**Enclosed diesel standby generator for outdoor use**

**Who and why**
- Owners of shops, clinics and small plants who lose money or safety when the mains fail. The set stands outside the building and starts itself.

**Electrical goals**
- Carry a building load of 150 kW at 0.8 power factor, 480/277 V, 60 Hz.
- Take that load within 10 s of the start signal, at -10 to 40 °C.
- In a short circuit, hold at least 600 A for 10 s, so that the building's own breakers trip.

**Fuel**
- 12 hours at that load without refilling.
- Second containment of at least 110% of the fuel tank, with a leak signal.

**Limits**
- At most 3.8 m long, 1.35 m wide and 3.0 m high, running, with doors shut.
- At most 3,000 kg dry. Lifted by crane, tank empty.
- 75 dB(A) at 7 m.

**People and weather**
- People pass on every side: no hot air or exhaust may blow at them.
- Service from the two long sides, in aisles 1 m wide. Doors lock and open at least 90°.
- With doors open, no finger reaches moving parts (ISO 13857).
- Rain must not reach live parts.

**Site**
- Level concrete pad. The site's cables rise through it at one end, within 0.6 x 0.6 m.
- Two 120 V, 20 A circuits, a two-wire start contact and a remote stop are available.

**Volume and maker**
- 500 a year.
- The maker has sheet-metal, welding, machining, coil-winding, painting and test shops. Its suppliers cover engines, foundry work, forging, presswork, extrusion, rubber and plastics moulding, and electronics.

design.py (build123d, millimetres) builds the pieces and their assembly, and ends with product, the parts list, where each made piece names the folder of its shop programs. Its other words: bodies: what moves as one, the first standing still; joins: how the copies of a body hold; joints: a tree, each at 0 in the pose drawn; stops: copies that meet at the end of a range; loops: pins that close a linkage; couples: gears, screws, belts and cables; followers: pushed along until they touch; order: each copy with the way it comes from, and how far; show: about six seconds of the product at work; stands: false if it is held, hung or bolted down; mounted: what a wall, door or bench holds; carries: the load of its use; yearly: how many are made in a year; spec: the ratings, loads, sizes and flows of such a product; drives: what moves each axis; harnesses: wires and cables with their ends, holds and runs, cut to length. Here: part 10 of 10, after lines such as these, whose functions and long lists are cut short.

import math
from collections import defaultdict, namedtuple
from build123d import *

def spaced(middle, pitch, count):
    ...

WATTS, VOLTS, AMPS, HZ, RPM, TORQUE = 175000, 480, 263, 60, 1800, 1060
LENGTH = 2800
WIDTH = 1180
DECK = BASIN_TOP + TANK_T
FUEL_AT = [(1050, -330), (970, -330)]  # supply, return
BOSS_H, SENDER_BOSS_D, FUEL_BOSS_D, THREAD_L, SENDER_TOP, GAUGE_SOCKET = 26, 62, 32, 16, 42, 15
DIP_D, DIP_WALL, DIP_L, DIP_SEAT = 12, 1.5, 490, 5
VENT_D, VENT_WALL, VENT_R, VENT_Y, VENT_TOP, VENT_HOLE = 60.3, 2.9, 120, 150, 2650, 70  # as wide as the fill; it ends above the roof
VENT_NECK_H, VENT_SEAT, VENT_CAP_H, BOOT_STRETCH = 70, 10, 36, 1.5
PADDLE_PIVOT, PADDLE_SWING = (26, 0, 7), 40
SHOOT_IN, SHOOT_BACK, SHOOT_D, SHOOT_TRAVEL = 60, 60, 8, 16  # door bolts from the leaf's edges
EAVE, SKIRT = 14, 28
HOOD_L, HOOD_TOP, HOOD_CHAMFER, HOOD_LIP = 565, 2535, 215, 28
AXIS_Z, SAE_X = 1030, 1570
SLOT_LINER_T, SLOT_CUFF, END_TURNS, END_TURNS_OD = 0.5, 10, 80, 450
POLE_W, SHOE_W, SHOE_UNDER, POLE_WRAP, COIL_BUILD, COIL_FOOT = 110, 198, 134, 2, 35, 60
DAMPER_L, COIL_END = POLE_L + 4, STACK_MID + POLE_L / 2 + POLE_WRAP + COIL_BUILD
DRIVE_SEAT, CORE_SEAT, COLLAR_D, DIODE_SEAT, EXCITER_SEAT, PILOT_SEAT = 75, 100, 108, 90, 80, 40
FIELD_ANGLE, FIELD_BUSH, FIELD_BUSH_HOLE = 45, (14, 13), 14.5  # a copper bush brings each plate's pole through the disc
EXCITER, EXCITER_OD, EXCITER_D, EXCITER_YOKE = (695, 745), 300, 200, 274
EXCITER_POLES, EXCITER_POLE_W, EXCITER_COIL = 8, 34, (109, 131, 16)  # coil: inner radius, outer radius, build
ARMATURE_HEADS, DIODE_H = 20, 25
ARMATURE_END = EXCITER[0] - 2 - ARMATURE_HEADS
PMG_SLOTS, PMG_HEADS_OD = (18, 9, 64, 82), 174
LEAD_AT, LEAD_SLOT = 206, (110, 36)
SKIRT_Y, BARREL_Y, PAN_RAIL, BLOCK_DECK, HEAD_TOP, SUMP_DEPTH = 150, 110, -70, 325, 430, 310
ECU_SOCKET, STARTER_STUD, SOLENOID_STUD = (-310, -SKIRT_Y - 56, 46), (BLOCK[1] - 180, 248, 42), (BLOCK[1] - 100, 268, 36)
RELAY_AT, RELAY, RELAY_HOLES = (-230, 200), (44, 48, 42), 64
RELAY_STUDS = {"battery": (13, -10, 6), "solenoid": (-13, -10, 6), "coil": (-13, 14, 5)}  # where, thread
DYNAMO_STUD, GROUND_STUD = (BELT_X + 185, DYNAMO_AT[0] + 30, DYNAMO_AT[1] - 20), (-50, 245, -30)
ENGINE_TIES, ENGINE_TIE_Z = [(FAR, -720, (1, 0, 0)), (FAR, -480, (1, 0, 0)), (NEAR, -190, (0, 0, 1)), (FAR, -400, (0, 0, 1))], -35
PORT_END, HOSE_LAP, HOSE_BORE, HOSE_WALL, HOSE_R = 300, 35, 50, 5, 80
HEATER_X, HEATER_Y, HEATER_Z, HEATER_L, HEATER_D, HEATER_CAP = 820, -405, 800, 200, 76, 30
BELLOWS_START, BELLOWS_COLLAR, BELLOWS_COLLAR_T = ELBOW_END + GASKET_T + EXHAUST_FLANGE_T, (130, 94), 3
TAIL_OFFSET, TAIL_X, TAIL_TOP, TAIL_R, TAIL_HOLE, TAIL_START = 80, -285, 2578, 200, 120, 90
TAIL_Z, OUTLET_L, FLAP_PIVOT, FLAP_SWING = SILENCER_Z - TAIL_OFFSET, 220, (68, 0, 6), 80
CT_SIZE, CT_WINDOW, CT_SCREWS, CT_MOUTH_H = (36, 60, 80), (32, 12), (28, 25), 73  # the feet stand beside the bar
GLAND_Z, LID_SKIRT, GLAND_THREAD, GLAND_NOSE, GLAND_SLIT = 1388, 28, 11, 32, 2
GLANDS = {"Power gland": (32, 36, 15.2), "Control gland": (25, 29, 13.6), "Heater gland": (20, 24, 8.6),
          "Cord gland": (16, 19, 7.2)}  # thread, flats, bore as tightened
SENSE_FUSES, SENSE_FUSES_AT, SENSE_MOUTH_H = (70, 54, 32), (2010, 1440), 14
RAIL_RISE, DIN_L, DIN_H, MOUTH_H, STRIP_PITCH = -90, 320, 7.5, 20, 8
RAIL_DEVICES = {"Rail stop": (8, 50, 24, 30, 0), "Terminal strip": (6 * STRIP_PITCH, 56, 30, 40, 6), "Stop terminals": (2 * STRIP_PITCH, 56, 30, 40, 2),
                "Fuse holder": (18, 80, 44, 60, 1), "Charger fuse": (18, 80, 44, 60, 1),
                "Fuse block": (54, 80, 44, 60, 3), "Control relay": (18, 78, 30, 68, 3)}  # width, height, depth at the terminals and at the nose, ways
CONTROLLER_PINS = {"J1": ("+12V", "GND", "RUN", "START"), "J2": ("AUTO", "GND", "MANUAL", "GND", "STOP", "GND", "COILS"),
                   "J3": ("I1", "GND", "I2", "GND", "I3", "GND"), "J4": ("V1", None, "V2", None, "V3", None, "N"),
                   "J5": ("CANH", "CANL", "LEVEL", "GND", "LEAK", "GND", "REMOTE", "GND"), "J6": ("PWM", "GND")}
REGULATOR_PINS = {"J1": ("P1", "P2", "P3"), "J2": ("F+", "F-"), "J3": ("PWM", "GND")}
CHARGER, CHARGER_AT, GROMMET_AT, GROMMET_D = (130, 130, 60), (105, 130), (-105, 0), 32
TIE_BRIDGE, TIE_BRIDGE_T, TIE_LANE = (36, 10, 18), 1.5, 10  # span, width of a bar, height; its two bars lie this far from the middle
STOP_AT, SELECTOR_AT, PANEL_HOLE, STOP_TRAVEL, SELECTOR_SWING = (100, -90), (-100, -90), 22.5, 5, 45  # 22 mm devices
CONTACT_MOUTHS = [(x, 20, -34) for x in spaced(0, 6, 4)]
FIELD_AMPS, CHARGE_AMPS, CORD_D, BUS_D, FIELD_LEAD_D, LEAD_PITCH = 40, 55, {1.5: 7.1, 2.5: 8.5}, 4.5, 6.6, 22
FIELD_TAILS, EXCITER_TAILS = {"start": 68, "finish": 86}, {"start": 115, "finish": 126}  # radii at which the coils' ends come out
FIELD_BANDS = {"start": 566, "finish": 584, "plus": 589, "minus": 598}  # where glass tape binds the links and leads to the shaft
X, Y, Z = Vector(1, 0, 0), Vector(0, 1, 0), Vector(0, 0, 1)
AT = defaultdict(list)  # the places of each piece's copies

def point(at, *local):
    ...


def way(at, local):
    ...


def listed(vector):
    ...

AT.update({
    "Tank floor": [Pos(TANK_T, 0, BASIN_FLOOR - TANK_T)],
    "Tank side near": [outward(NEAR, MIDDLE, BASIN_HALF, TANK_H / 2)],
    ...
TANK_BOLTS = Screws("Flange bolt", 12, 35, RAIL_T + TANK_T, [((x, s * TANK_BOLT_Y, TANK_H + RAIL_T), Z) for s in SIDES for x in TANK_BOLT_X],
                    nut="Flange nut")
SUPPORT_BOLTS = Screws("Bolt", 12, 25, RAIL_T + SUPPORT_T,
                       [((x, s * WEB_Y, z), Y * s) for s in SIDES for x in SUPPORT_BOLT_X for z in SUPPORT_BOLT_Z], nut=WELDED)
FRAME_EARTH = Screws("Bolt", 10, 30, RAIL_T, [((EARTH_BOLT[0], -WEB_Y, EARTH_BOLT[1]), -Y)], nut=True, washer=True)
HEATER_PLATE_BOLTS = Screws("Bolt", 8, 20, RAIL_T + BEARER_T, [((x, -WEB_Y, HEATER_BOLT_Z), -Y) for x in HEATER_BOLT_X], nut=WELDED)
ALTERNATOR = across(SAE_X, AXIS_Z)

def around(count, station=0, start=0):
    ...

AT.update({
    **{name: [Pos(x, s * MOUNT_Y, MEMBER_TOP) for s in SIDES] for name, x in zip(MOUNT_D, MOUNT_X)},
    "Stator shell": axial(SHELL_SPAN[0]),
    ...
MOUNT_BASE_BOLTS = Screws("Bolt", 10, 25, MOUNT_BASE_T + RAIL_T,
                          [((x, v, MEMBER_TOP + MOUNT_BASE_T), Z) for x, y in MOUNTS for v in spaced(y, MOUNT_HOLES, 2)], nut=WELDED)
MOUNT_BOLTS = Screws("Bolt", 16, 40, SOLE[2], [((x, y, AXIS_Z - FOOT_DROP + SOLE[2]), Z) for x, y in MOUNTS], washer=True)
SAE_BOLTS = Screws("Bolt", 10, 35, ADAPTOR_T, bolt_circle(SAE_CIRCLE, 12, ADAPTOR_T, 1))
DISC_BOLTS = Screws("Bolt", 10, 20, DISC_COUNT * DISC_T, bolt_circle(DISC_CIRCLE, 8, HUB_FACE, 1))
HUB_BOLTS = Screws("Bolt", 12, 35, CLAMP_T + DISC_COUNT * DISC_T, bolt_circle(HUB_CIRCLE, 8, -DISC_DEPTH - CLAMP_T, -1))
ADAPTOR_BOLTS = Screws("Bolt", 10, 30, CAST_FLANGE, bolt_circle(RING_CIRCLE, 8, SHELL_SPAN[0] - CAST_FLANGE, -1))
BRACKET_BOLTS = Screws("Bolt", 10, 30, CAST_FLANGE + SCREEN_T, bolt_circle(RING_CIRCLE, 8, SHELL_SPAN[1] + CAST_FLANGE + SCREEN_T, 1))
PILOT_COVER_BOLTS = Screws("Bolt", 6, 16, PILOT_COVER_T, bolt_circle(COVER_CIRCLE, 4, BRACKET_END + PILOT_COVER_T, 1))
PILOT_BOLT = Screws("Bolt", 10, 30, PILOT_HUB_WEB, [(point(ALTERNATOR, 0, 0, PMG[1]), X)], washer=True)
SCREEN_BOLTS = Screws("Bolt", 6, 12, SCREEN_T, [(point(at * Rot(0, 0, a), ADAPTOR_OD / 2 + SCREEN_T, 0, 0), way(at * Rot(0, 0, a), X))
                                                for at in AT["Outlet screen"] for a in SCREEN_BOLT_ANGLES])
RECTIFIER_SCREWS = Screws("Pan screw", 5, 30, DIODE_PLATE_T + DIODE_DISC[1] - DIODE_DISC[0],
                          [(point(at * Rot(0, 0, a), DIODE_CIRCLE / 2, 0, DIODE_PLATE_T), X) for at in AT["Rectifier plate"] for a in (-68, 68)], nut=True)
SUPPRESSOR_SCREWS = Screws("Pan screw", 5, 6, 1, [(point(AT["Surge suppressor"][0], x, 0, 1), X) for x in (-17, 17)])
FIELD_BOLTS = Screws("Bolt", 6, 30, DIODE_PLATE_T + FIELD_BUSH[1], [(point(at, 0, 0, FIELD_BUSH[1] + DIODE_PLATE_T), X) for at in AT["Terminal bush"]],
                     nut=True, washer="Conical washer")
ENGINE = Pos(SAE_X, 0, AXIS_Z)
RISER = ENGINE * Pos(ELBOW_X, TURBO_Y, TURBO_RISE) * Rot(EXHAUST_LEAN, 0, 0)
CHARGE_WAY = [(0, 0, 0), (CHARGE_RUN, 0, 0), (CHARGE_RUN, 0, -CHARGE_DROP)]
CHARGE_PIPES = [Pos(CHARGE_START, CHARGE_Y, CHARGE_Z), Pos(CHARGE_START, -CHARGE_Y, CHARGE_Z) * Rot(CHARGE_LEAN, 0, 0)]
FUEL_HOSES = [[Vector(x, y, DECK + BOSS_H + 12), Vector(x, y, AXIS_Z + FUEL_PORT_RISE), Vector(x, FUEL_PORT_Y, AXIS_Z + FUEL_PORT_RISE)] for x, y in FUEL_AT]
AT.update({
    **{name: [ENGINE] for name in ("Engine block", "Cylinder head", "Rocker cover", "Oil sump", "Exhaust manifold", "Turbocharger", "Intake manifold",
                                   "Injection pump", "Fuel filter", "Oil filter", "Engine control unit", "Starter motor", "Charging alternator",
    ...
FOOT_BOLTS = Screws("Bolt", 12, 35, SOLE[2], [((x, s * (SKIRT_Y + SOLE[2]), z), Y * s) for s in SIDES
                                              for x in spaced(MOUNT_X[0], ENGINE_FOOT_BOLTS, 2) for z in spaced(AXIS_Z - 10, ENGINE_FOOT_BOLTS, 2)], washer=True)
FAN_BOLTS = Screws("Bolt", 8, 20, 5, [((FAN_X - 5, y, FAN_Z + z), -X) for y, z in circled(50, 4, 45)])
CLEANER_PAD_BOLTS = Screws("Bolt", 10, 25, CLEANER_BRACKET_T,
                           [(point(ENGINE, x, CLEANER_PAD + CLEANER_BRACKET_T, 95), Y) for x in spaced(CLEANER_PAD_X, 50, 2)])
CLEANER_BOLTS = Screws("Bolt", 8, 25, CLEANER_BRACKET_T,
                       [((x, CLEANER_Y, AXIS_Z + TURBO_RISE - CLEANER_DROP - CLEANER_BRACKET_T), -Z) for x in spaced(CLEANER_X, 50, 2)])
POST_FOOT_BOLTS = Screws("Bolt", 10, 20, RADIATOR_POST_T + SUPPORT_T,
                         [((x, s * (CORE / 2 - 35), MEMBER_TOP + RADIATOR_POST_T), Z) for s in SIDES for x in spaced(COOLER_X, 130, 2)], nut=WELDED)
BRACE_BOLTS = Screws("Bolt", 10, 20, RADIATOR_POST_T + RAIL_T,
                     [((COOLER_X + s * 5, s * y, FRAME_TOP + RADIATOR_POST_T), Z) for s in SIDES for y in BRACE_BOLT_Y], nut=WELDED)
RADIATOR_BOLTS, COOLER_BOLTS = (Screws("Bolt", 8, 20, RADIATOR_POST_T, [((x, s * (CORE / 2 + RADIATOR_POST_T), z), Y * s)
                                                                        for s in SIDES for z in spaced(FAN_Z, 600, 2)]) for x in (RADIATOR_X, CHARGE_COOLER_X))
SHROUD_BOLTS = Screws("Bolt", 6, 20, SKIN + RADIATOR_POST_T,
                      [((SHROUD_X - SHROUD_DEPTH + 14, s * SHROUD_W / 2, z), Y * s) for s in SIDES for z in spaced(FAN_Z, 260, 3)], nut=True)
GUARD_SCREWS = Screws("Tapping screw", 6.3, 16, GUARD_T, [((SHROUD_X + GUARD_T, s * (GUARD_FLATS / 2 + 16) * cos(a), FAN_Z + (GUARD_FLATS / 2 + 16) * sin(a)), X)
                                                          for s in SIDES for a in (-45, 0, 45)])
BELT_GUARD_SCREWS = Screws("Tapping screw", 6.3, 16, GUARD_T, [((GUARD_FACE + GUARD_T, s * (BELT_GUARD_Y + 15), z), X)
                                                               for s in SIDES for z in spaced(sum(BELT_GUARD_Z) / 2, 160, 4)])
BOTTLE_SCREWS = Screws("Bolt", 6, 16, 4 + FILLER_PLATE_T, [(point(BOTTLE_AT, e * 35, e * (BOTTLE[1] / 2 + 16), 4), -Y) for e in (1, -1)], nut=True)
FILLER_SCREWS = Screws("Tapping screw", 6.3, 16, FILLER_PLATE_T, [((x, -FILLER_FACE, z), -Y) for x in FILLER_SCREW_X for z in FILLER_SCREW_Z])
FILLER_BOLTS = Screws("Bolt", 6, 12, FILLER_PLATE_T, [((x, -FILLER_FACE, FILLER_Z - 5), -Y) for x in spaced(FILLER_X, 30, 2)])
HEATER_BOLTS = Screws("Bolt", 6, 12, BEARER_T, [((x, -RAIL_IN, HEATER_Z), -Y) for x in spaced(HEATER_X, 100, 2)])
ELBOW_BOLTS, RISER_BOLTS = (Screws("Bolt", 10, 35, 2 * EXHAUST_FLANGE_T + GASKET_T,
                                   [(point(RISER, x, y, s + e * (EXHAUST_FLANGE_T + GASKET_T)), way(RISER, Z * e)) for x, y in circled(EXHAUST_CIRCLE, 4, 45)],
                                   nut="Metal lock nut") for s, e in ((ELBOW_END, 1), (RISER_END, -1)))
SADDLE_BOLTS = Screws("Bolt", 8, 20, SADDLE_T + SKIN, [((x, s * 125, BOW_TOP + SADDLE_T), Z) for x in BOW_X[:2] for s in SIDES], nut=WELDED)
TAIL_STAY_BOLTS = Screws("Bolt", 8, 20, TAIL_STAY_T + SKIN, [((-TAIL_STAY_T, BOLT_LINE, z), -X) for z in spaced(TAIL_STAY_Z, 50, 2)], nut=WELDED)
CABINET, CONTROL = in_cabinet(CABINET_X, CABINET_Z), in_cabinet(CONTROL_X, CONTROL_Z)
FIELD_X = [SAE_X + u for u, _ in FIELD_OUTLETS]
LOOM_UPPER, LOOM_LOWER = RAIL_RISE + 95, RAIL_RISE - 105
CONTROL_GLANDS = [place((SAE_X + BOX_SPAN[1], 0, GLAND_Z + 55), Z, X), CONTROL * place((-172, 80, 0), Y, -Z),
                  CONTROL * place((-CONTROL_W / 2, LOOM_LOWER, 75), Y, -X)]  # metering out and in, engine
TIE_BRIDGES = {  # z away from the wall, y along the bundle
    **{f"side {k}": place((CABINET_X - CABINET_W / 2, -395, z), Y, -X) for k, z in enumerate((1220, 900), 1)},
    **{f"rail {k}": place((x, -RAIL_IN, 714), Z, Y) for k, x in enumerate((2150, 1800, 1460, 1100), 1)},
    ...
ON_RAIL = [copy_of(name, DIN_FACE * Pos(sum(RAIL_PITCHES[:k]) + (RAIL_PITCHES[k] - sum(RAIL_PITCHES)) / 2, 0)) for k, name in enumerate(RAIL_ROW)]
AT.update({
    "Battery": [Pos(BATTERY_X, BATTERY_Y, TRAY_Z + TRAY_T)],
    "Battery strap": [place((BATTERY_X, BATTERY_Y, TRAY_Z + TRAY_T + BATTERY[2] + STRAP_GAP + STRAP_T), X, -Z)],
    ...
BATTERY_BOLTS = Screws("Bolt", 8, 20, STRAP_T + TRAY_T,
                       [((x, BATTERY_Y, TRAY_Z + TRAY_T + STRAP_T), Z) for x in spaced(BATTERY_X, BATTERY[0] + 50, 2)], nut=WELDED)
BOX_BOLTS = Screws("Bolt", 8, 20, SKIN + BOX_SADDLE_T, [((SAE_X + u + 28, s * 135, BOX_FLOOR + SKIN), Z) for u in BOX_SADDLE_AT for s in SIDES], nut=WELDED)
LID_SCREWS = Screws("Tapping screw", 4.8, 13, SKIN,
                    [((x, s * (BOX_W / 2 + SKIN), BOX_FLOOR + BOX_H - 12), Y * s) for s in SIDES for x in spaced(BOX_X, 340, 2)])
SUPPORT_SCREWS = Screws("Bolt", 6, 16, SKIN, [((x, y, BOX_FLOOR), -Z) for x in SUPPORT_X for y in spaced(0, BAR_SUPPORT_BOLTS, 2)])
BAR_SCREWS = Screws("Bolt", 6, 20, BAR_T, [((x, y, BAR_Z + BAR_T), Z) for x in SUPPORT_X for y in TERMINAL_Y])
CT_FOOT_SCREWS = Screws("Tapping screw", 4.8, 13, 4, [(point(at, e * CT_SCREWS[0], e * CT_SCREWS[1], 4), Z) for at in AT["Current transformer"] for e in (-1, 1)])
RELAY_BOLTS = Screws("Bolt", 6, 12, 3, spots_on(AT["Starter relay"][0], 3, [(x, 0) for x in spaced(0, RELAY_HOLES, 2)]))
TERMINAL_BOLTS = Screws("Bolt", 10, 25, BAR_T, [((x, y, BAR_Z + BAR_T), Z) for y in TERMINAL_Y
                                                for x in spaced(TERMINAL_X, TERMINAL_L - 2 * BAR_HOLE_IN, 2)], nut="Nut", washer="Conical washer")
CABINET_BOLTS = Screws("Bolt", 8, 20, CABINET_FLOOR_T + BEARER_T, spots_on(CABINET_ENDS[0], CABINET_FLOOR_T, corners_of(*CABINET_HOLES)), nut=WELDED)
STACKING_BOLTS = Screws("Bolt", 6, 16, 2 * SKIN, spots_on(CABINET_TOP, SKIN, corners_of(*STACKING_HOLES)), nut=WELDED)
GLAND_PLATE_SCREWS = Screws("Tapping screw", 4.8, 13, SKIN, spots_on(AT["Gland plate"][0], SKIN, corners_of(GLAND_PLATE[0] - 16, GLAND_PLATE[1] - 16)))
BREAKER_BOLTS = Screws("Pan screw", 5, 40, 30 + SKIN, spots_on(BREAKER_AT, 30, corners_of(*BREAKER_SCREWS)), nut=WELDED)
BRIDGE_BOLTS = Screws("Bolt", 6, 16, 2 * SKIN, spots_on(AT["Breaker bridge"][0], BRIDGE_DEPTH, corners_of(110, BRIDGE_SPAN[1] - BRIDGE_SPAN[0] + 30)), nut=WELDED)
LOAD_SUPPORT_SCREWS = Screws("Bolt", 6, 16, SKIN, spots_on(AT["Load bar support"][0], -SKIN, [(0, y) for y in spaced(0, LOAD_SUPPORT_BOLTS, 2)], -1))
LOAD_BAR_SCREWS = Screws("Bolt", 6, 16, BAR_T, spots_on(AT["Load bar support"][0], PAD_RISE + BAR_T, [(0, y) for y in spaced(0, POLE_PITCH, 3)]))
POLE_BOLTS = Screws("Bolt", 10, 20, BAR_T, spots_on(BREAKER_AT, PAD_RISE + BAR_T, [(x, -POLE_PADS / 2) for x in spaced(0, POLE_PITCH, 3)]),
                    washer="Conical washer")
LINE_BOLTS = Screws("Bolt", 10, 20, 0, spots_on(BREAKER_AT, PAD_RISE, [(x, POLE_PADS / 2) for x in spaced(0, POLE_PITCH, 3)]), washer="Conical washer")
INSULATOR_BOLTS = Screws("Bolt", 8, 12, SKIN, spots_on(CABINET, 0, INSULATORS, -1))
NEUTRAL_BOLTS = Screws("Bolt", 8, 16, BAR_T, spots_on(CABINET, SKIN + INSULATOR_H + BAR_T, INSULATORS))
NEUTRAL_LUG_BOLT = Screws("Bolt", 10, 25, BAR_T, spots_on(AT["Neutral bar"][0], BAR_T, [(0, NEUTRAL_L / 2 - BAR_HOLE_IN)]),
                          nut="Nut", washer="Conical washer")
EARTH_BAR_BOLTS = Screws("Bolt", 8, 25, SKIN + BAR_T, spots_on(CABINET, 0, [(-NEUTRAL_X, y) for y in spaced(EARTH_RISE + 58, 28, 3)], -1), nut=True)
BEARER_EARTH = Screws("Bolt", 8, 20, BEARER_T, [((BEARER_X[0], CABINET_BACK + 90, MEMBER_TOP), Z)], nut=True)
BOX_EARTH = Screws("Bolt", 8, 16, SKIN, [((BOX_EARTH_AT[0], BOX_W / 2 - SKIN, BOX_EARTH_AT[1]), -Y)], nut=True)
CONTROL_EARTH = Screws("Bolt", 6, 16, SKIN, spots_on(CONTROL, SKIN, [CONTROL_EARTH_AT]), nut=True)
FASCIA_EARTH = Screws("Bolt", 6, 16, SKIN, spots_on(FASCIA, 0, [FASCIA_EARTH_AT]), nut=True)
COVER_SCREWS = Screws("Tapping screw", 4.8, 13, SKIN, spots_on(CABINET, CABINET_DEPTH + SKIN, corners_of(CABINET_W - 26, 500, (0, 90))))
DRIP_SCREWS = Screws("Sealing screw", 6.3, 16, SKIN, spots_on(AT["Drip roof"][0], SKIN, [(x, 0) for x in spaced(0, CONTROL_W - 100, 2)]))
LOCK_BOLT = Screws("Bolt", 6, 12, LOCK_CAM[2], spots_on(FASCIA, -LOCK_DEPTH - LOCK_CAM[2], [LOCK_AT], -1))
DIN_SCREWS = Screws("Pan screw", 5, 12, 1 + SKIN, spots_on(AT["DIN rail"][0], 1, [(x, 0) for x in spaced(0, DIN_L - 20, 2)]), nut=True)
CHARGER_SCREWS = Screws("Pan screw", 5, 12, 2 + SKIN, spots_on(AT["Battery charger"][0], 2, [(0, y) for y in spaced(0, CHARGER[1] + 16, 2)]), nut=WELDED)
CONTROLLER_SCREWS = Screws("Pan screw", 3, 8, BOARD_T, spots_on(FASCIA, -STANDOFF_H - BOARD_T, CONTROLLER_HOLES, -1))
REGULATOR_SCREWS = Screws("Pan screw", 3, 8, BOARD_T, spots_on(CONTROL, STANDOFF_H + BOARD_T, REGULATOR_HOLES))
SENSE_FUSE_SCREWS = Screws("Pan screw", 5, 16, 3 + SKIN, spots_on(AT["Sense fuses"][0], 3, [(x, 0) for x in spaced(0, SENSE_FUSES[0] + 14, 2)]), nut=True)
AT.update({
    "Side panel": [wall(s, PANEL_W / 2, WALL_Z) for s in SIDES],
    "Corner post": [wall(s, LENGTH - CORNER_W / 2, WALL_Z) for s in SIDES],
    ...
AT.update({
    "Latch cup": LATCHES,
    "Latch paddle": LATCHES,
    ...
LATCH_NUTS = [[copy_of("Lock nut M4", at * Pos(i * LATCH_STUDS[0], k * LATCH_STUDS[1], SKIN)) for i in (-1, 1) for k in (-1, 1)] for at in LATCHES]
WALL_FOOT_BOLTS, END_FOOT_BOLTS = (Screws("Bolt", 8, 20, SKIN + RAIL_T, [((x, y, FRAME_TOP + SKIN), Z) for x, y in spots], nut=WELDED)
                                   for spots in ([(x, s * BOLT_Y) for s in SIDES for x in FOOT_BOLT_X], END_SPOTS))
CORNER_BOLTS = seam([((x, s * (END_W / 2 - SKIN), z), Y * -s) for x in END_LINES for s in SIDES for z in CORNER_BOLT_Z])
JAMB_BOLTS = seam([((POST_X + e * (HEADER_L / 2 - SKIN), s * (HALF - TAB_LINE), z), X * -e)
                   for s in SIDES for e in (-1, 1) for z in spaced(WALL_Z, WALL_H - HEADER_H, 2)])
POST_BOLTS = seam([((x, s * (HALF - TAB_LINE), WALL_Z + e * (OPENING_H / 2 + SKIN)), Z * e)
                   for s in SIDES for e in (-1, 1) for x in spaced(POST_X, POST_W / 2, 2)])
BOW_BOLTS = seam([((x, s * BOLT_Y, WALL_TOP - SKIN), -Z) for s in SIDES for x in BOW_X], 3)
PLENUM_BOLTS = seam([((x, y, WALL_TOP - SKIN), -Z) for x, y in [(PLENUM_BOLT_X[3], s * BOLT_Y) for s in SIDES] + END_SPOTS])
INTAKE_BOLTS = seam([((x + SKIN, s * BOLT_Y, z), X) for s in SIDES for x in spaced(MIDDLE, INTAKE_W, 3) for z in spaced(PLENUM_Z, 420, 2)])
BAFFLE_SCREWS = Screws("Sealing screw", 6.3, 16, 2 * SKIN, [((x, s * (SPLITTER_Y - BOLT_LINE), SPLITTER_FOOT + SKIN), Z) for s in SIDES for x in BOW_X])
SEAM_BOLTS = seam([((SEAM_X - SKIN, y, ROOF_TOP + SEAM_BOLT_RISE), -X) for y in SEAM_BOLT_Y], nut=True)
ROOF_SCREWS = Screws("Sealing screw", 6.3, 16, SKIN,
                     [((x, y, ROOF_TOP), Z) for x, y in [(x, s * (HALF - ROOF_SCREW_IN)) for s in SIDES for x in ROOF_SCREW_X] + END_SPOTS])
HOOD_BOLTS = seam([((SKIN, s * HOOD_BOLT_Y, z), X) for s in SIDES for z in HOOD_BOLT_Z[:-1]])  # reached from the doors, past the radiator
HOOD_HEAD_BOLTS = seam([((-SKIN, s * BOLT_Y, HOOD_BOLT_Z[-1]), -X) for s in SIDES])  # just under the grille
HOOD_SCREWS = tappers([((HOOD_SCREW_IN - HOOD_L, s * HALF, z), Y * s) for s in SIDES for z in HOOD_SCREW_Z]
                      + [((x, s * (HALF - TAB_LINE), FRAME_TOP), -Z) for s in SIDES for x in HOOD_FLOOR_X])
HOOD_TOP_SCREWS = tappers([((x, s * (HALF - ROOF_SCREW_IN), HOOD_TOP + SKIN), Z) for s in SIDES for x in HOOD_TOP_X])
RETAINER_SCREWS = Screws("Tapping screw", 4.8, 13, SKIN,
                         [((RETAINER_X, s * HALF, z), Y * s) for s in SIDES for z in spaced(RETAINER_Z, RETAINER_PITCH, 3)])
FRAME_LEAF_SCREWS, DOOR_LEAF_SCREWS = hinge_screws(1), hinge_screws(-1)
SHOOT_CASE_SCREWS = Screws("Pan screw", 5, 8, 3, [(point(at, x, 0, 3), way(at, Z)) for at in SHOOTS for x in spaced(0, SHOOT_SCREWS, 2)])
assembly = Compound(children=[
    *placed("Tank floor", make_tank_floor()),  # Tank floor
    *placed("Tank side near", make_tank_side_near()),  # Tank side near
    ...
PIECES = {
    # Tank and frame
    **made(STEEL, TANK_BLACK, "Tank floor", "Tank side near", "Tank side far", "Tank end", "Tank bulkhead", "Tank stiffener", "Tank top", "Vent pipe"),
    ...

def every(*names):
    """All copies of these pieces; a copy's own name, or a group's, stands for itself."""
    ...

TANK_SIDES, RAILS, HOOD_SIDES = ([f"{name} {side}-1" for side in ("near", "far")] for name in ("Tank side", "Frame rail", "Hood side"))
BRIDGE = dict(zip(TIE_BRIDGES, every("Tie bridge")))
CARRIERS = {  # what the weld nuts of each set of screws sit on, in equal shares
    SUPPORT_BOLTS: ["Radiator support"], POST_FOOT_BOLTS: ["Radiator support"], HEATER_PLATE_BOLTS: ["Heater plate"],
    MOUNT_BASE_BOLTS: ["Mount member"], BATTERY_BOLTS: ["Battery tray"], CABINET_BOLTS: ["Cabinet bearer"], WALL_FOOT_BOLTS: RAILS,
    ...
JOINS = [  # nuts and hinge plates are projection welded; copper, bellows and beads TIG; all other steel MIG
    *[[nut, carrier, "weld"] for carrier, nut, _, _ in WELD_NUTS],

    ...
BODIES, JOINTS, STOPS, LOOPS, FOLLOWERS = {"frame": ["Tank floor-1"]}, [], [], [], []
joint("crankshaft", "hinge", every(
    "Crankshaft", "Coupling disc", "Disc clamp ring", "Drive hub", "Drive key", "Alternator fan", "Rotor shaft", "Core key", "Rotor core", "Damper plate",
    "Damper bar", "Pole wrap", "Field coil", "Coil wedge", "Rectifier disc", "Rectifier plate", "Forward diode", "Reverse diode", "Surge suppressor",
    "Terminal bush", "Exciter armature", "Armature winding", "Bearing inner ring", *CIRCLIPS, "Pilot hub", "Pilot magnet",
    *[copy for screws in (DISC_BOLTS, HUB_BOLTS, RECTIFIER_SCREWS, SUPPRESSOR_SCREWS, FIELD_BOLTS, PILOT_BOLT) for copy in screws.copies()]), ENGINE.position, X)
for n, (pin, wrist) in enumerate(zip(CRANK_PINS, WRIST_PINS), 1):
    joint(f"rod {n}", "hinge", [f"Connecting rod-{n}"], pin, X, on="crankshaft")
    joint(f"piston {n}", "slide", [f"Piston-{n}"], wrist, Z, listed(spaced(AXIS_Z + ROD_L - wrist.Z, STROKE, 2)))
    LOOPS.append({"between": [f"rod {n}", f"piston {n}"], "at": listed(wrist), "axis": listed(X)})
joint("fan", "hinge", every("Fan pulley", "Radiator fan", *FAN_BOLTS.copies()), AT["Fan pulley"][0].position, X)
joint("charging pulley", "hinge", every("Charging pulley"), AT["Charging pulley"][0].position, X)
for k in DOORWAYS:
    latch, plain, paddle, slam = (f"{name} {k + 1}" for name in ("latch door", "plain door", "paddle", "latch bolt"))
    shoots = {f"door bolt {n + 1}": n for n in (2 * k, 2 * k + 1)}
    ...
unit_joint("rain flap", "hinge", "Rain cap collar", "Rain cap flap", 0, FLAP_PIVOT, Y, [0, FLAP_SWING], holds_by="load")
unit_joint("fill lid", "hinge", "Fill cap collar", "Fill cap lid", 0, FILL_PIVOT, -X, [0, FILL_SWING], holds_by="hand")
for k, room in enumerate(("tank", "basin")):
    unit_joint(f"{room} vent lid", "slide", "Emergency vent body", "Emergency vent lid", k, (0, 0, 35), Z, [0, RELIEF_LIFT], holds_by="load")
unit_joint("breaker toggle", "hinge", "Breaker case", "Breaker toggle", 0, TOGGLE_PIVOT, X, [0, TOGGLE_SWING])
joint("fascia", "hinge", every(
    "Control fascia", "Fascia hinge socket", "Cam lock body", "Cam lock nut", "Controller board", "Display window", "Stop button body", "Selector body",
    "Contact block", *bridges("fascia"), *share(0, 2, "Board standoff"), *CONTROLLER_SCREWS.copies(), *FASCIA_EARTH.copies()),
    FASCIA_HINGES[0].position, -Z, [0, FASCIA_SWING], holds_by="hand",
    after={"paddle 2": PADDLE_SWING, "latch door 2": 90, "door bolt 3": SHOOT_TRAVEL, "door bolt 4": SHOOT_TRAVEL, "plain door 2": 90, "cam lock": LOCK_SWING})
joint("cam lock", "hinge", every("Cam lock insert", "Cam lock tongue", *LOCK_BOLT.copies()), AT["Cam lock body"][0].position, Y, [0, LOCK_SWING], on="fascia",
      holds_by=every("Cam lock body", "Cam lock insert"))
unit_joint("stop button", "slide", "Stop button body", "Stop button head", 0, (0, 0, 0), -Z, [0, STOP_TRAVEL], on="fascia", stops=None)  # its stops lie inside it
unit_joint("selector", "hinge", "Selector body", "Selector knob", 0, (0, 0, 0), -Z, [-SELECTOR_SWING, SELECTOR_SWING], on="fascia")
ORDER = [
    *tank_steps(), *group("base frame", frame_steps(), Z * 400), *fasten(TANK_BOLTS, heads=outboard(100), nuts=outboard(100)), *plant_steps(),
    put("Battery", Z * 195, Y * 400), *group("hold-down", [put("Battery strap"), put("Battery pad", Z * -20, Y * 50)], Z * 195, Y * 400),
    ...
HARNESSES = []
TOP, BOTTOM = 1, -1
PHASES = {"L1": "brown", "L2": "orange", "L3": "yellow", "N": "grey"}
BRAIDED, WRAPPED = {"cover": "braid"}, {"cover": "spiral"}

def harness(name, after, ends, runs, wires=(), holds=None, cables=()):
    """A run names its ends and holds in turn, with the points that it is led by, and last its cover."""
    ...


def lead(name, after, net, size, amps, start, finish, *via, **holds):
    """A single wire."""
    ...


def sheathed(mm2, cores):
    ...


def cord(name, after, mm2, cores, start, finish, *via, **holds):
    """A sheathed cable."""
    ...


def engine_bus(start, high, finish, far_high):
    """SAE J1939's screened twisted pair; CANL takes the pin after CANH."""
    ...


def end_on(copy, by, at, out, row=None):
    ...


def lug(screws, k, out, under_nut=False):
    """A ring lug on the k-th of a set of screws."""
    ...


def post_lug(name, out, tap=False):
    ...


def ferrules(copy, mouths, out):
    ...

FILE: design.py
def rail_end(copy, side, *numbers):
    name, _, k = copy.rpartition("-")
    width, height, _, _, ways = RAIL_DEVICES[name]
    return ferrules(copy, {n: point(AT[name][int(k) - 1], spaced(0, width / ways, ways)[n - 1], side * height / 2, MOUTH_H) for n in numbers}, Z * side)


def plug(name, ref):
    return {"board": f"{name} board-1", "ref": ref}


def in_gland(kind, n, going=1):
    """going: 1 out of the box, -1 into it."""
    at = AT[kind][n - 1]
    return {"by": f"{kind}-{n}", "at": listed(point(at, 0, 0, (GLAND_NOSE - GLAND_THREAD) / 2)), "along": listed(way(at, Z * going))}


def tied(name, lane, along, d):
    """A bundle of diameter d on the bar of a tie bridge that lies toward lane."""
    return {"tie": BRIDGE[name], "at": listed(point(TIE_BRIDGES[name], 0, 0, TIE_BRIDGE[2] + d / 2) + lane * TIE_LANE), "along": listed(along)}


def on_engine(k, d):
    s, x, along = ENGINE_TIES[k]
    return {"tie": "Engine block-1", "at": listed(point(ENGINE, x, s * (SKIRT_Y + TIE_BRIDGE[2] + d / 2), ENGINE_TIE_Z)), "along": listed(along)}


def breakout(at, along):
    return {"at": listed(at), "along": listed(along)}


def series(first, count):
    """The links of a field that is fed at the finish of its first coil: the two coils, and the like ends that are joined."""
    return [((first + k) % count, (first + k + 1) % count, ("start", "finish")[k % 2]) for k in range(count - 1)]


def field_tail(k, end, hand):
    """On the coil's stepped foot; hand: the way round the shaft in which it leaves."""
    at, radius = around(4, COIL_END - COIL_FOOT - COIL_BUILD + 1)[k], FIELD_TAILS[end]
    return end_on(f"Field coil-{k + 1}", "lead", point(at, radius, 0, radius), way(at, Vector(-1, hand, 1)))


def banded(angle, band, hand):
    at = around(1, FIELD_BANDS[band], angle)[0]
    return {"by": "tape", "on": "Rotor shaft-1", "at": listed(point(at, (CORE_SEAT - 4 + FIELD_LEAD_D) / 2, 0, 0)), "along": listed(way(at, Y * hand))}


def exciter_tail(k, end, hand):
    """On the coil's end toward the main field."""
    at = AT["Exciter coil"][k]
    return end_on(f"Exciter coil-{k + 1}", "lead", point(at, 0, (EXCITER[0] - EXCITER[1]) / 2 - 2 - EXCITER_COIL[2], EXCITER_TAILS[end]), way(at, X * hand - Y))

def wire_rotor():
    for k, (copy, at) in enumerate(zip(every("Forward diode", "Reverse diode"), AT["Forward diode"] + AT["Reverse diode"])):
        tag = point(at, 0, 0, DIODE_H)
        lead(f"Diode lead {k + 1}", "@armature", f"EXCITER {'UVW'[k % 3]}", "4 mm2 silicone white", round(FIELD_AMPS / math.sqrt(3)),
             end_on("Armature winding-1", "lead", (SAE_X + ARMATURE_END, tag.Y, tag.Z), -X), end_on(copy, "solder", tag, X))
    for k, (name, colour, coil, hand) in enumerate((("plus", "red", 2, 1), ("minus", "black", 1, -1))):
        lead(f"Field lead {name}", "@rectifier", f"FIELD {name.upper()}", f"10 mm2 silicone {colour}", FIELD_AMPS,
             {**lug(FIELD_BOLTS, k, way(AT["Terminal bush"][k], Y * hand - X / 2), under_nut=True), "after": FIELD_BOLTS.copies()[-1]},
             field_tail(coil, "finish", -hand), band=banded(FIELD_ANGLE + 90, name, hand))
    for n, (a, b, end) in enumerate(series(2, 4), 1):
        lead(f"Coil link {n}", "@poles", f"FIELD {n}", "10 mm2 silicone white", FIELD_AMPS, field_tail(a, end, 1), field_tail(b, end, -1),
             band=banded(90 * a + 45, end, 1))


def wire_power():
    for k, (net, colour) in enumerate(PHASES.items()):
        size = f"95 mm2 silicone {colour}"
        root = point(ALTERNATOR, spaced(0, LEAD_PITCH, 4)[k], END_TURNS_OD / 2, LEAD_AT)
        lead(f"Stator lead {net}", "Lead sleeve-1", net, size, AMPS, end_on("Stator winding-1", "lead", root, Z), lug(TERMINAL_BOLTS, 2 * k, -X))
        lead(f"Main cable {net}", "@power cabinet", net, size, AMPS, lug(TERMINAL_BOLTS, 2 * k + 1, X),
             lug(NEUTRAL_LUG_BOLT, 0, Z) if net == "N" else lug(LINE_BOLTS, k, Z),
             box=in_gland("Power gland", k + 1), cabinet=in_gland("Power gland", k + 5, -1))
    bond = "PE", "25 mm2 flex green-yellow", 0
    lead("Neutral bond", NEUTRAL_BOLTS.copies()[-1], *bond, lug(NEUTRAL_BOLTS, 0, -X), lug(EARTH_BAR_BOLTS, 2, X, under_nut=True))
    lead("Frame bond", "@power cabinet", *bond, lug(EARTH_BAR_BOLTS, 0, -Z), lug(BEARER_EARTH, 0, -Y), back=tied("back 2", -X, -Z, 8.7))
    lead("Alternator bond", "@power cabinet", *bond, lug(EARTH_BAR_BOLTS, 1, -X), lug(BRACKET_BOLTS, 5, Z))
    lead("Engine bond", "@generating set", *bond, lug(FRAME_EARTH, 0, -X, under_nut=True), lug(FOOT_BOLTS, 2, -Z))
    lead("Box bond", "Lead sleeve-1", *bond, lug(BOX_EARTH, 0, X, under_nut=True), lug(BRACKET_BOLTS, 0, Z))
    bond = "PE", "6 mm2 flex green-yellow", 0
    lead("Control bond", ON_RAIL[0], *bond, lug(EARTH_BAR_BOLTS, 2, Z), lug(CONTROL_EARTH, 0, -Z, under_nut=True), back=tied("back 1", X, Z, 5))
    lead("Fascia bond", ON_RAIL[1], *bond, lug(CONTROL_EARTH, 0, -Z), lug(FASCIA_EARTH, 0, -Z, under_nut=True))


def wire_excitation():
    def cores(ref):
        return [[net, str(n), str(n), colour, 2] for n, (net, colour) in enumerate(zip(REGULATOR_PINS[ref], ("brown", "black", "grey")), 1)]

    def glands(k):
        return {"bracket": in_gland("Cord gland", k + 1), "cabinet": in_gland("Cord gland", k + 3, -1)}

    def finish(k, hand):
        """The last turn of a coil beside the gland ends on its flank."""
        at = AT["Exciter coil"][k]
        return end_on(f"Exciter coil-{k + 1}", "lead", point(at, hand * (EXCITER_POLE_W / 2 + EXCITER_COIL[2]), 0, EXCITER_TAILS["finish"]), way(at, X * hand + Y))

    plugs = {ref: {**plug("Regulator", ref), "fitted_in_place": True} for ref in ("J1", "J2")}
    for n, (a, b, end) in enumerate(series(2, EXCITER_POLES), 1):
        lead(f"Exciter link {n}", "Exciter coil-1", f"EXCITER FIELD {n}", "1.5 mm2 silicone white", 2, exciter_tail(a, end, 1), exciter_tail(b, end, -1))
    ends = {"F+": finish(2, -1), "F-": finish(1, 1), "from": {"by": "strip", **breakout((FIELD_X[0] - 3, 0, AXIS_Z + EXCITER_YOKE / 2 - 3), X / 3 + Z)}, "to": plugs["J2"]}
    harness("Exciter cable", ON_RAIL[0], ends, [["F+", "from"], ["F-", "from"], ["from", *glands(0), "to"]],
            [[net, f"{net}.1", f"from.{pin}", f"1.5 mm2 {colour}", amps] for net, pin, _, colour, amps in cores("J2")], glands(0), [sheathed(1.5, cores("J2"))])
    cord("Pilot cable", ON_RAIL[0], 1.5, cores("J1"), end_on("Pilot winding-1", "lead", (FIELD_X[1], 0, AXIS_Z + PMG_HEADS_OD / 2), Z, Y), plugs["J1"], **glands(1))


def wire_metering():
    def fuse_mouths(e):
        return {n: point(AT["Sense fuses"][0], e * SENSE_FUSES[0] / 2, -y, SENSE_MOUTH_H) for n, y in enumerate(spaced(0, SENSE_FUSES[1] / 3, 3), 1)}

    ends = {"fuses": ferrules("Sense fuses-1", fuse_mouths(1), X), "neutral": lug(BAR_SCREWS, 7, X - Y),
            **{ref: {**plug("Controller", ref), "fitted_in_place": True} for ref in ("J3", "J4")}}
    wires = [["N", "neutral.1", "J4.7", "1.5 mm2 600 V grey", 0.1]]
    for n, (net, colour) in enumerate(list(PHASES.items())[:3], 1):
        lead(f"Sense tap {net}", "@terminals", net, f"1.5 mm2 600 V {colour}", 0.1, lug(BAR_SCREWS, n - 1, Y - X),
             ferrules("Sense fuses-1", {1: fuse_mouths(-1)[n]}, -X))
        ends[net] = ferrules(f"Current transformer-{n}", {pin: point(AT["Current transformer"][n - 1], CT_SIZE[0] / 2, y, CT_MOUTH_H)
                                                          for pin, y in enumerate(spaced(0, STRIP_PITCH, 2), 1)}, X)
        wires += [[f"V{n}", f"fuses.{n}", f"J4.{2 * n - 1}", f"1.5 mm2 600 V {colour}", 0.1],
                  [f"I{n}", f"{net}.1", f"J3.{2 * n - 1}", "1.5 mm2 600 V white", 1], ["GND", f"{net}.2", f"J3.{2 * n}", "1.5 mm2 600 V black", 1]]
    holds = {"bars": breakout(point(CONTROL_GLANDS[0], 0, 0, -70), X), "box": in_gland("Control gland", 1), "cabinet": in_gland("Control gland", 2, -1),
             "plugs": tied("fascia 3", Z, X, 12)}
    harness("Metering", ON_RAIL[1], ends, [*[[name, "bars"] for name in ("L1", "L2", "L3", "fuses", "neutral")], ["bars", "box"], ["box", "cabinet", BRAIDED],
                                           ["cabinet", "plugs", WRAPPED], ["plugs", "J3"], ["plugs", "J4"]], wires, holds)


def wire_engine():
    def starter_lug(out):
        return end_on("Starter motor-1", "ring M10", point(ENGINE, *STARTER_STUD), out, -X)

    def relay_lug(name, out):
        x, y, d = RELAY_STUDS[name]
        return end_on("Starter relay-1", f"ring M{d}", point(AT["Starter relay"][0], x, y, RELAY[2]), out, Y)

    lead("Starter cable", "Plus clamp-1", "BATTERY", "70 mm2 flex red", CHARGE_AMPS, post_lug("Plus clamp", X), starter_lug(Y - Z))
    lead("Battery return", "Minus clamp-1", "GND", "70 mm2 flex black", CHARGE_AMPS, post_lug("Minus clamp", X),
         end_on("Engine block-1", "ring M10", point(ENGINE, *GROUND_STUD), -Z, Y))
    lead("Charging lead", "Plus clamp-1", "BATTERY", "16 mm2 flex red", CHARGE_AMPS,
         end_on("Charging alternator-1", "ring M8", point(ENGINE, *DYNAMO_STUD), -Z, X), starter_lug(Z - Y), front=on_engine(0, 7.3), rear=on_engine(1, 7.3))
    lead("Relay feed", "Plus clamp-1", "BATTERY", "6 mm2 flex red", 10, starter_lug(Z + Y / 2), relay_lug("battery", -Z))
    lead("Solenoid lead", "Plus clamp-1", "SOLENOID", "6 mm2 flex white", 10, relay_lug("solenoid", -Z),
         end_on("Starter motor-1", "ring M5", point(ENGINE, *SOLENOID_STUD), Z, Y))
    trunk, branch = GLANDS["Control gland"][2], 9
    ends = {
        "fuses": rail_end("Fuse block-1", BOTTOM, 2, 3), "run": rail_end("Control relay-1", BOTTOM, 2), "start": rail_end("Control relay-2", BOTTOM, 2),
        "supply": rail_end("Terminal strip-2", BOTTOM, 1, 2, 3, 4, 5), "senders": rail_end("Terminal strip-3", BOTTOM, 1, 2, 3, 4),
        "ecu": end_on("Engine control unit-1", "Deutsch 6", point(ENGINE, *ECU_SOCKET), -Y, X),
        "level": end_on("Level gauge-1", "Deutsch 2", point(AT["Level gauge"][0], GAUGE_SOCKET, 0, SENDER_TOP), Z, X),
        "leak": end_on("Leak switch-1", "Deutsch 2", point(AT["Leak switch"][0], 0, 0, SENDER_TOP), Z, X),
        "plus": post_lug("Plus clamp", -Y, tap=True), "minus": post_lug("Minus clamp", -Y, tap=True),
        "coil": relay_lug("coil", -X),
    }
    holds = {
        "strips": breakout(point(CONTROL, 40, LOOM_LOWER + 10, 30), -X), "relays": breakout(point(CONTROL, -34, LOOM_LOWER, 26), -X),
        "lower": tied("lower", -Z, -X, 12), "gland": in_gland("Control gland", 3),
        **{name: tied(name, -Y, -Z, trunk) for name in ("side 1", "side 2")}, **{name: tied(name, -Z, -X, trunk) for name in ("rail 1", "rail 2", "rail 3")},
        **{name: tied(name, X, Y, branch) for name in ("deck 1", "deck 2")}, **{name: tied(name, Y, -X, branch) for name in ("deck 3", "deck 4")},
        "block": on_engine(2, branch), "starter": on_engine(3, 4),
    }
    runs = [["senders", "strips"], ["supply", "strips", "relays", "lower", "gland"], ["start", "relays"], ["run", "relays"], ["fuses", "lower"],
            ["gland", "side 1", "side 2", "rail 1", "rail 2", "rail 3", BRAIDED], ["rail 1", "leak", BRAIDED], ["rail 3", "level", BRAIDED],
            ["rail 3", "block", "ecu", BRAIDED], ["rail 2", "deck 1", "deck 2", "deck 3", "deck 4", "plus", BRAIDED],
            ["deck 3", "minus", BRAIDED], ["deck 4", "starter", "coil", BRAIDED]]
    wires = [["FEED", "plus.1", "fuses.2", "4 mm2 red", 12], ["FEED", "supply.5", "fuses.3", "4 mm2 red", 10], ["GND", "minus.1", "supply.1", "4 mm2 black", 12],
             ["ENGINE ON", "run.2", "ecu.1", "2 mm2 violet", 6], ["GND", "supply.2", "ecu.2", "2 mm2 black", 6],
             ["CRANK", "start.2", "coil.1", "1.5 mm2 white", 3],
             ["LEVEL", "senders.1", "level.1", "0.75 mm2 pink", 0.1], ["GND", "senders.2", "level.2", "0.75 mm2 black", 0.1],
             ["LEAK", "senders.3", "leak.1", "0.75 mm2 blue", 0.1], ["GND", "senders.4", "leak.2", "0.75 mm2 black", 0.1]]
    harness("Engine", ON_RAIL[1], ends, runs, wires, holds, [engine_bus("supply", 3, "ecu", 3)])


def wire_shore():
    def cores(load, first, amps):
        return [[f"{load} L", str(first), "1", "black", amps], [f"{load} N", str(first + 2), "2", "white", amps], ["PE", str(first + 4), "3", "green-yellow", 0]]

    for n, (load, fuse, side, amps) in enumerate((("Heater", "Fuse holder-1", TOP, 12.5), ("Charger", "Charger fuse-1", BOTTOM, 1.5)), 1):
        harness(f"{load} link", ON_RAIL[1], {"fuse": rail_end(fuse, side, 1), "strip": rail_end("Terminal strip-1", side, n)}, [["fuse", "strip"]],
                [[f"{load.upper()} L", "fuse.1", f"strip.{n}", "2.5 mm2 black", amps]])
    cord("Charger cord", ON_RAIL[1], 1.5, cores("CHARGER", 2, 1.5), rail_end("Terminal strip-1", TOP, 2, 4, 6),
         end_on("Battery charger-1", "lead", point(AT["Battery charger"][0], -25, -CHARGER[1] / 2, 20), -Z, X),
         **{name: tied(name, Z, X, CORD_D[1.5]) for name in ("upper 0", "upper 1")})
    cord("Heater cord", ON_RAIL[1], 2.5, cores("HEATER", 1, 12.5), rail_end("Terminal strip-1", BOTTOM, 1, 3, 5),
         end_on("Coolant heater-1", "lead", (HEATER_X + HEATER_L / 2 + HEATER_CAP, HEATER_Y, HEATER_Z), X, Y), gland=in_gland("Heater gland", 1),
         **{name: tied(name, Y, -Z, CORD_D[2.5]) for name in ("side 1", "side 2")}, **{f"rail {n}": tied(f"rail {n}", Z, -X, CORD_D[2.5]) for n in (1, 2, 3, 4)})


def wire_panel():
    ends = {
        "fuses": rail_end("Fuse block-1", TOP, 1, 2, 3), "run": rail_end("Control relay-1", TOP, 1, 2, 3), "start": rail_end("Control relay-2", TOP, 1, 2, 3),
        "supply": rail_end("Terminal strip-2", TOP, 1, 2, 3, 4, 5), "senders": rail_end("Terminal strip-3", TOP, 1, 2, 3, 4, 5, 6),
        "charger": end_on("Battery charger-1", "lead", point(AT["Battery charger"][0], -5, -CHARGER[1] / 2, 35), -Z, X),
        "remote": rail_end("Stop terminals-1", TOP, 1, 2), "regulator": plug("Regulator", "J3"), **{ref: plug("Controller", ref) for ref in ("J1", "J2", "J5", "J6")},
        **{name: ferrules(copy, {n: point(at, *mouth) for n, mouth in enumerate(CONTACT_MOUTHS, 1)}, Z)
           for name, copy, at in zip(("stop", "selector"), every("Contact block"), AT["Contact block"])},
    }
    holds = {"middle": tied("middle", -X, -Z, 5), "upper 1": tied("upper 1", -Z, -X, 10), "upper 0": tied("upper 0", -Z, -X, 11),
             "fascia 1": tied("fascia 1", -Z, X, 11), "fascia 2": tied("fascia 2", -Z, X, 11)}
    runs = [*[[name, "upper 1"] for name in ("supply", "senders", "charger")], ["upper 1", "upper 0"], ["regulator", "middle", "upper 0"],
            *[[name, "upper 0"] for name in ("fuses", "run", "start", "remote")], ["upper 0", "fascia 1", WRAPPED],
            *[["fascia 1", name] for name in ("J6", "J1", "fascia 2")], *[["fascia 2", name] for name in ("J2", "J5", "stop")], ["selector", "fascia 2"]]
    signals = [("+12V", "fuses.1", "J1.1", "red"), ("GND", "supply.1", "J1.2", "black"), ("RUN", "J1.3", "run.3", "violet"), ("START", "J1.4", "start.3", "white"),
               ("COILS", "J2.7", "stop.3", "red"), ("ARMED", "stop.4", "remote.2", "orange"), ("ARMED", "remote.1", "run.2", "orange"),
               ("ARMED", "run.2", "start.2", "orange"),
               ("AUTO", "J2.1", "selector.1", "blue"), ("GND", "J2.2", "selector.2", "black"), ("MANUAL", "J2.3", "selector.3", "grey"),
               ("GND", "J2.4", "selector.4", "black"), ("STOP", "J2.5", "stop.1", "brown"), ("GND", "J2.6", "stop.2", "black"),
               *[(net, f"J5.{n + 2}", f"senders.{n}", "black" if net == "GND" else "blue") for n, net in enumerate(CONTROLLER_PINS["J5"][2:], 1)],
               ("PWM", "J6.1", "regulator.1", "pink"), ("GND", "J6.2", "regulator.2", "black")]
    wires = [*[[net, start, finish, f"0.75 mm2 {colour}", 0.5] for net, start, finish, colour in signals],
             ["ENGINE FEED", "fuses.2", "run.1", "1.5 mm2 red", 6], ["CRANK FEED", "fuses.3", "start.1", "2.5 mm2 red", 10],
             ["FEED", "charger.1", "supply.5", "4 mm2 red", 10], ["GND", "charger.2", "supply.2", "4 mm2 black", 10]]
    harness("Panel", ON_RAIL[1], ends, runs, wires, holds, [engine_bus("J5", 1, "supply", 3)])
    harness("Stop link", ON_RAIL[1], {f"way {n}": rail_end("Stop terminals-1", BOTTOM, n) for n in (1, 2)}, [["way 1", "way 2"]],
            [["ARMED", "way 1.1", "way 2.2", "0.75 mm2 orange", 0.5]])


for wire in (wire_rotor, wire_power, wire_excitation, wire_metering, wire_engine, wire_shore, wire_panel):
    wire()


# ==================== Product ====================

NEAR_DOORS = (1, 2)
SHOW = [
    {"move": {f"paddle {n}": PADDLE_SWING for n in NEAR_DOORS}, "seconds": 0.3},
    {"move": {f"latch door {n}": 90 for n in NEAR_DOORS}, "seconds": 0.9},
    {"move": {**{f"paddle {n}": 0 for n in NEAR_DOORS}, **{f"door bolt {n}": SHOOT_TRAVEL for n in range(1, 5)}}, "seconds": 0.2},
    {"move": {f"plain door {n}": 90 for n in NEAR_DOORS}, "seconds": 0.9},
    {"move": {"selector": SELECTOR_SWING}, "seconds": 0.3},
    {"move": {"crankshaft": 360, "rain flap": FLAP_SWING}, "seconds": 0.9},
    {"move": {"crankshaft": 1800}, "seconds": 3, "steady": True},
]
FLOWS = [
    {"of": "exhaust gas", "bar": 0.1, "in": listed(point(RISER, 0, 0, BELLOWS_START)), "out": [TAIL_X, 0, TAIL_TOP - 20], "bore": 90},
    *[{"of": "air", "bar": 2, "in": listed(point(at, CHARGE_WAY[0])), "out": listed(point(at, CHARGE_WAY[-1])), "bore": 60} for at in CHARGE_PIPES],
    *[{"of": "diesel", "bar": 0.3, "in": [x, y, DECK - DIP_L + 20], "out": listed(hose[-1] - Y * HOSE_LAP), "bore": 6}
      for (x, y), hose in zip(FUEL_AT, FUEL_HOSES)],
]

product = {
    "name": "Enclosed diesel standby generator, 175 kW",
    "yearly": 500,
    "pieces": PIECES,
    "bodies": BODIES,
    "joins": JOINS,
    "joints": JOINTS,
    "stops": STOPS,
    "loops": LOOPS,
    "followers": FOLLOWERS,
    "couples": [{"follows": name, "drive": "crankshaft", "between": [BODIES[name][0], "Crankshaft-1"], "belt": "Fan belt-1"}
                for name in ("fan", "charging pulley")],
    "drives": [{"joint": "crankshaft", "by": ["Engine block-1", "Crankshaft-1"], "rated": TORQUE, "peak": 1170, "speed": 6 * RPM, "brake": False}],
    "order": ORDER,
    "harnesses": HARNESSES,
    "show": SHOW,
    "stands": False,
    "mounted": TANK_SIDES,
    "carries": [{"on": ["Inner tank shell-1"], "newtons": 7100}, {"on": ["Front roof-1", "Rear roof-1"], "newtons": 3400}],  # fuel; snow
    "spec": {
        "size": [LENGTH + HOOD_L + EAVE, WIDTH + 2 * EAVE, VENT_TOP + VENT_CAP_H],
        "grams": 2600000,  # an estimate, without fuel, oil and coolant
        "volts": VOLTS, "amps": AMPS, "hz": HZ, "watts": WATTS, "ka": 2.2, "watts_lost": 13000, "cooling": "forced air", "ip": "IP23",
        "loads": [{"joint": "crankshaft", "newton_metres": TORQUE}],
        "flows": FLOWS,
        "mates": [["Engine block-1", "SAE housing 3"], ["Adaptor-1", "SAE adaptor 3"], ["Crankshaft-1", "SAE flywheel 11.5"],
                  ["Coupling disc-3", "SAE disc 11.5"], ["DIN rail-1", "DIN rail"], ["Fuse holder-1", "DIN foot"], ["Load bar-2", "bar end 30"],
                  ["Neutral bar-1", "bar end 30"], ["Terminal box-1", "gland hole M25"], ["Control fascia-1", "22 mm hole"],
                  ["Battery-1", "battery post +"], ["Battery-1", "battery post -"]],
    },
}
